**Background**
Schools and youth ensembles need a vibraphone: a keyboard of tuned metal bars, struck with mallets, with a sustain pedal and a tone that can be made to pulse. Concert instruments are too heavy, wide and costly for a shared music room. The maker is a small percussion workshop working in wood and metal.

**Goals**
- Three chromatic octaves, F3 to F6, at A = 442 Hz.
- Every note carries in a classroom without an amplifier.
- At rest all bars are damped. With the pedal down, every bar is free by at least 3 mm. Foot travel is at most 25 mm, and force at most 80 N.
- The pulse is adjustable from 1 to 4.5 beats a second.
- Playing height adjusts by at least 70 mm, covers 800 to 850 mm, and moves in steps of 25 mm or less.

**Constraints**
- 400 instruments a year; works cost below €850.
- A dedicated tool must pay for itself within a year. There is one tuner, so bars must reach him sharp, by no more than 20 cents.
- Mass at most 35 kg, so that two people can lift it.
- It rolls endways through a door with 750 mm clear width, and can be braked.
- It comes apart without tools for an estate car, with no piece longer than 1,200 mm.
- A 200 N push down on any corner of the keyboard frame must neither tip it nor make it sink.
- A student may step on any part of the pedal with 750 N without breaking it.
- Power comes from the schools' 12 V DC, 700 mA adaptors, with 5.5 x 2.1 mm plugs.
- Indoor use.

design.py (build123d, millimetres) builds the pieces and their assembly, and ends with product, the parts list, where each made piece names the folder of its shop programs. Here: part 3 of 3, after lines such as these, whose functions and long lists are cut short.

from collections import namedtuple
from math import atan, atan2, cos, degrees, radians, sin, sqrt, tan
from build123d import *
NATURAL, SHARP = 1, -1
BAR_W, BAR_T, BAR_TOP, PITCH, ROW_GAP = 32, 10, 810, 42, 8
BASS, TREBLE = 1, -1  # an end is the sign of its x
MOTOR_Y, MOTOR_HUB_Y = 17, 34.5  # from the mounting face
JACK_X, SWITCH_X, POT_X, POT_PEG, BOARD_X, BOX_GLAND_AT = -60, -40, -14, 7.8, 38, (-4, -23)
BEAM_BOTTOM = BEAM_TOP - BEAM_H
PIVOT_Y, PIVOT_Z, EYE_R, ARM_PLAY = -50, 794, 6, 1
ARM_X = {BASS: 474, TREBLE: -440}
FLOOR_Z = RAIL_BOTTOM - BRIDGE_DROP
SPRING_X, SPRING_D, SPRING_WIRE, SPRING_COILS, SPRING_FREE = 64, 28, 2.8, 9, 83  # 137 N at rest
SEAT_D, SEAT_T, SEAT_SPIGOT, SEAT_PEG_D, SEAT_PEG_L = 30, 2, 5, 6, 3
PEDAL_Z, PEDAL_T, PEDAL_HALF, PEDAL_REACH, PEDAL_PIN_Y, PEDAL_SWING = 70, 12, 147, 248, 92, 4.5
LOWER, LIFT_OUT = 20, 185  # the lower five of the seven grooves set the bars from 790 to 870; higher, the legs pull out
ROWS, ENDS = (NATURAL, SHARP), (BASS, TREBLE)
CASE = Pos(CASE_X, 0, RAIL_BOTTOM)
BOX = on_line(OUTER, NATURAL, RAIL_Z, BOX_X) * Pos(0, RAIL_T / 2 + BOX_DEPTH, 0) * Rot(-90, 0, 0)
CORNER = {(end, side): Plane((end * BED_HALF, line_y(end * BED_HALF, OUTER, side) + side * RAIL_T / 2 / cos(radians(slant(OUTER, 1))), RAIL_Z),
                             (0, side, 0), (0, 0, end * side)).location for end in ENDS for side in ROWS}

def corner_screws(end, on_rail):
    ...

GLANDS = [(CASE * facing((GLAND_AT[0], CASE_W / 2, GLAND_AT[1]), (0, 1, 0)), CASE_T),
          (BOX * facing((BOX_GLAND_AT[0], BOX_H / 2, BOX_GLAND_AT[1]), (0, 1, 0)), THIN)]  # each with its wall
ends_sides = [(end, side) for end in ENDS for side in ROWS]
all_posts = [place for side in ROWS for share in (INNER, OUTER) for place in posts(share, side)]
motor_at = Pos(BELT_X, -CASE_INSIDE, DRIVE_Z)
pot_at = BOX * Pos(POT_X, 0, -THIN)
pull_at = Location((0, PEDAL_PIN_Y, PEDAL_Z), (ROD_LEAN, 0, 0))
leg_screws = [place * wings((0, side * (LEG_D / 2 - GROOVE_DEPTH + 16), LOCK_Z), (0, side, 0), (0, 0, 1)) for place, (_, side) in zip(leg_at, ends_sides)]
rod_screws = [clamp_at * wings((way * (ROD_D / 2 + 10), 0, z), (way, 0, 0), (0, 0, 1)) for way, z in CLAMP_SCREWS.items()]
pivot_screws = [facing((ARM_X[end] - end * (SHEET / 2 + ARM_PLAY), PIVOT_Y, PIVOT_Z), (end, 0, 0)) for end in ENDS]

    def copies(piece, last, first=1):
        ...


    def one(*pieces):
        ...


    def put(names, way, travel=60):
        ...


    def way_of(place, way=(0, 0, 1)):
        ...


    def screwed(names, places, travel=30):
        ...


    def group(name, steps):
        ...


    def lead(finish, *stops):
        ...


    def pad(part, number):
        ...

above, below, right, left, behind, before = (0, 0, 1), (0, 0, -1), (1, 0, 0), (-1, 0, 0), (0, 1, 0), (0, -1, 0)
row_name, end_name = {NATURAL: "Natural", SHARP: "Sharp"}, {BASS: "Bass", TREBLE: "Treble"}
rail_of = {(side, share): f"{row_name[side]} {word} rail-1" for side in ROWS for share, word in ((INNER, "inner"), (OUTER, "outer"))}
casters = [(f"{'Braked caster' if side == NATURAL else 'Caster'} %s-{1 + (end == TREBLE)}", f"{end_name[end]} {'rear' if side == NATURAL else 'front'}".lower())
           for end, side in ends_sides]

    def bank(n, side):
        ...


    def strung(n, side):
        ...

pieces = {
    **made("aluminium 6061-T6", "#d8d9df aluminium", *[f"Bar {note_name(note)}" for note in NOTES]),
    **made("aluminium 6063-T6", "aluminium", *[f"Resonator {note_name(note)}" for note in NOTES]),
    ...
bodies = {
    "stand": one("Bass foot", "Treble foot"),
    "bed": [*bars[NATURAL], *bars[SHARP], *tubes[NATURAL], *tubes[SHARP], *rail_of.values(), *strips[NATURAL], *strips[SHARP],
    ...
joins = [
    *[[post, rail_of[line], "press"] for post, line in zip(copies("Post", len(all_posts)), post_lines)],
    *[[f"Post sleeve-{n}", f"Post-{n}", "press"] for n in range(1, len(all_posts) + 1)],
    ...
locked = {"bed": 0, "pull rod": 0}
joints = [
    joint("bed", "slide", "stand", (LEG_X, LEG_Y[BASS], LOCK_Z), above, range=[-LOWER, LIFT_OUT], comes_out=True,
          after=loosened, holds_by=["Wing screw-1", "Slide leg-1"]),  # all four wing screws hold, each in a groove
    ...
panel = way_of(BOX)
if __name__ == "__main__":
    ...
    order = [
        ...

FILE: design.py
        group("bed", [
            put(one("Treble end block"), above), put(copies("Dowel", 20, 11), right), put(list(rail_of.values()), right), put(copies("Dowel", 10), right),
            put(one("Bass end block"), right), put(copies("Bass corner bracket", 2) + copies("Treble corner bracket", 2), above),
            *[step for piece, on_rail in (("Block screw", False), ("Rail screw", True))
              for step in screwed(copies(piece, 8), [CORNER[end, side] * place for end, side in ends_sides for place in corner_screws(end, on_rail)])],
            put(copies("Bank holder", 4), above), put(copies("Holder screw", 4), left), put(copies("Holder screw", 8, 5), right),
            put(copies("Post", len(all_posts)), above), put(copies("Post sleeve", len(all_posts)), above),
            put(copies("Leg insert", 8), below), *[put([f"@leg {n}"], below) for n in range(1, 5)], put(copies("Leg screw", 8), below),
            put(["@damper"], above, 520), put(copies("Pivot bracket", 2), above), put(copies("Pivot bracket screw", 4), above),
            *screwed(copies("Pivot screw", 2), pivot_screws, 12), put(["Pivot nut-1"], left, 10), put(["Pivot nut-2"], right, 10),
            put(["@bridge"], below, 90), put(copies("Bridge screw", 4), below), put(one("Stop buffer"), below), put(one("Stop washer"), below), put(["Stop nut-2"], below),
            put(one("Drive case"), below), put(copies("Case screw", 4), below),
            put(one("Drive bush", "Cable gland"), behind, 12), put(one("Gland nut"), before, 12),
            put(one("Gear motor", "Gear motor hub"), below), put(copies("Motor screw", 4), before),
            put(one("Drive shaft"), behind, 200), put(["Pulley-3"], behind), put(["Pulley-4"], before), put(copies("Set screw", 7, 5), below),
            put(one("Drive cover"), below), put(copies("Cover screw", 2), behind), put(copies("Cover screw", 4, 3), before),
            put(["@controller"], panel), put(copies("Box screw", 2), panel)]),
        put(["@bed"], above, 400), *screwed(copies("Wing screw", 4), leg_screws),
        group("pull rod", [put(one("Pull tube"), above), put(one("Rod clamp"), way_of(pull_at)), put(one("Pull rod"), way_of(pull_at), 240),
                           put(one("Rod nut"), way_of(pull_at)), *screwed(copies("Rod wing screw", 2), rod_screws)]),
        {"put": ["@pull rod"], "path": [-45 * way_of(pull_at), (100, 0, 0)]},
        group("pedal", [put(one("Pedal"), above), put(copies("Pedal foot nut", 2), below), put(copies("Pedal foot", 2), below)]),

        {"put": ["@pedal"], "path": [(0, 0, -30), (0, 200, 0)]}, put(["Pedal pin-1"], left), put(["Pedal pin-2"], right), put(one("Rod pin"), left),
        *bank(1, NATURAL), *bank(2, SHARP),
        {"put": one("Natural belt", "Sharp belt"), "in_place": "opened"},  # endless: hung on the banks first, then stretched onto the drive
        *strung(1, NATURAL), *strung(2, SHARP),
    ]

    inward, outward = (0, 0, -1), (0, 0, 1)

    cables = [
        lead("red plastic", (BOX, (JACK_X + 2, 0, -13), inward), (BOX, (SWITCH_X, 3.5, -17), outward)),
        lead("red plastic", (BOX, (SWITCH_X, -3.5, -17), inward), (BOX, (-10, -12, -26), right), (*pad("J1", 1), inward)),
        lead("black plastic", (BOX, (JACK_X - 2, 0, -13), inward), (BOX, (-30, -14, -30), right), (*pad("J1", 2), inward)),
        *[lead("yellow plastic", (pot_at, (10 - 5 * n, 15, -3), inward), (*pad("RV1", n), inward)) for n in (1, 2, 3)],  # clockwise is faster
        # The motor's leads are the two cores of one 4 mm sheathed cable, which both glands grip
        *[lead("black plastic", (*pad("J2", n), outward), *[(GLANDS[1][0], (way, 0, z), outward) for z in (-8, 22)], (CASE, (50 + way, 125, -60), left),
               *[(GLANDS[0][0], (way, 0, z), inward) for z in (22, -8)], (motor_at, (70, MOTOR_Y, 7 * way), left)) for n, way in ((1, -1), (2, 1))],
    ]

    product = {
        "name": "Three-octave vibraphone",
        "yearly": 400,
        "pieces": pieces,
        "bodies": bodies,
        "joins": joins,
        "joints": joints,
        "loops": [{"between": ["damper", "bed"], "at": (ARM_X[BASS], PIVOT_Y, PIVOT_Z), "axis": right}],
        "stops": [{"joint": "pedal", "at": 0, "between": ["Stop buffer-1", "Spring bridge-1"]},  # at the other end the pedal's feet meet the floor
                  {"joint": "bed", "at": -LOWER, "between": ["Stop pin-1", "Leg collar-1"]}],  # and likewise on the other legs
        "couples": [{"follows": f"{row_name[side]} fans".lower(), "drive": "drive", "between": [f"Pulley-{n}", f"Pulley-{n + 2}"], "belt": f"{row_name[side]} belt-1"}
                    for n, side in enumerate(ROWS, 1)],
        "springs": [{"copy": "Damper spring-1", "from": ["bed", (SPRING_X, 0, FLOOR_Z + SEAT_T)], "to": ["damper", (SPRING_X, 0, BEAM_BOTTOM - SEAT_T)]}],
        "rolls": {"along": right, "wheels": [[f"{name} wheel", caster % "wheel"] for caster, name in casters]},
        "cables": cables,
        "order": order,
        "show": [{"move": {"pedal": PEDAL_SWING, **locked}, "seconds": 0.8}, {"move": {"drive": 1440}, "seconds": 3.5, "steady": True},
                 {"move": {"pedal": 0, **locked}, "seconds": 0.7}, {"move": {"roll": 150}, "seconds": 1}],
        "spec": {"size": [None, 660, BAR_TOP], "grams": 31000, "volts": 12, "watts": 5, "work": [{"drive": "pedal", "by": "foot", "out": "damper", "travel": 10}]},
    }
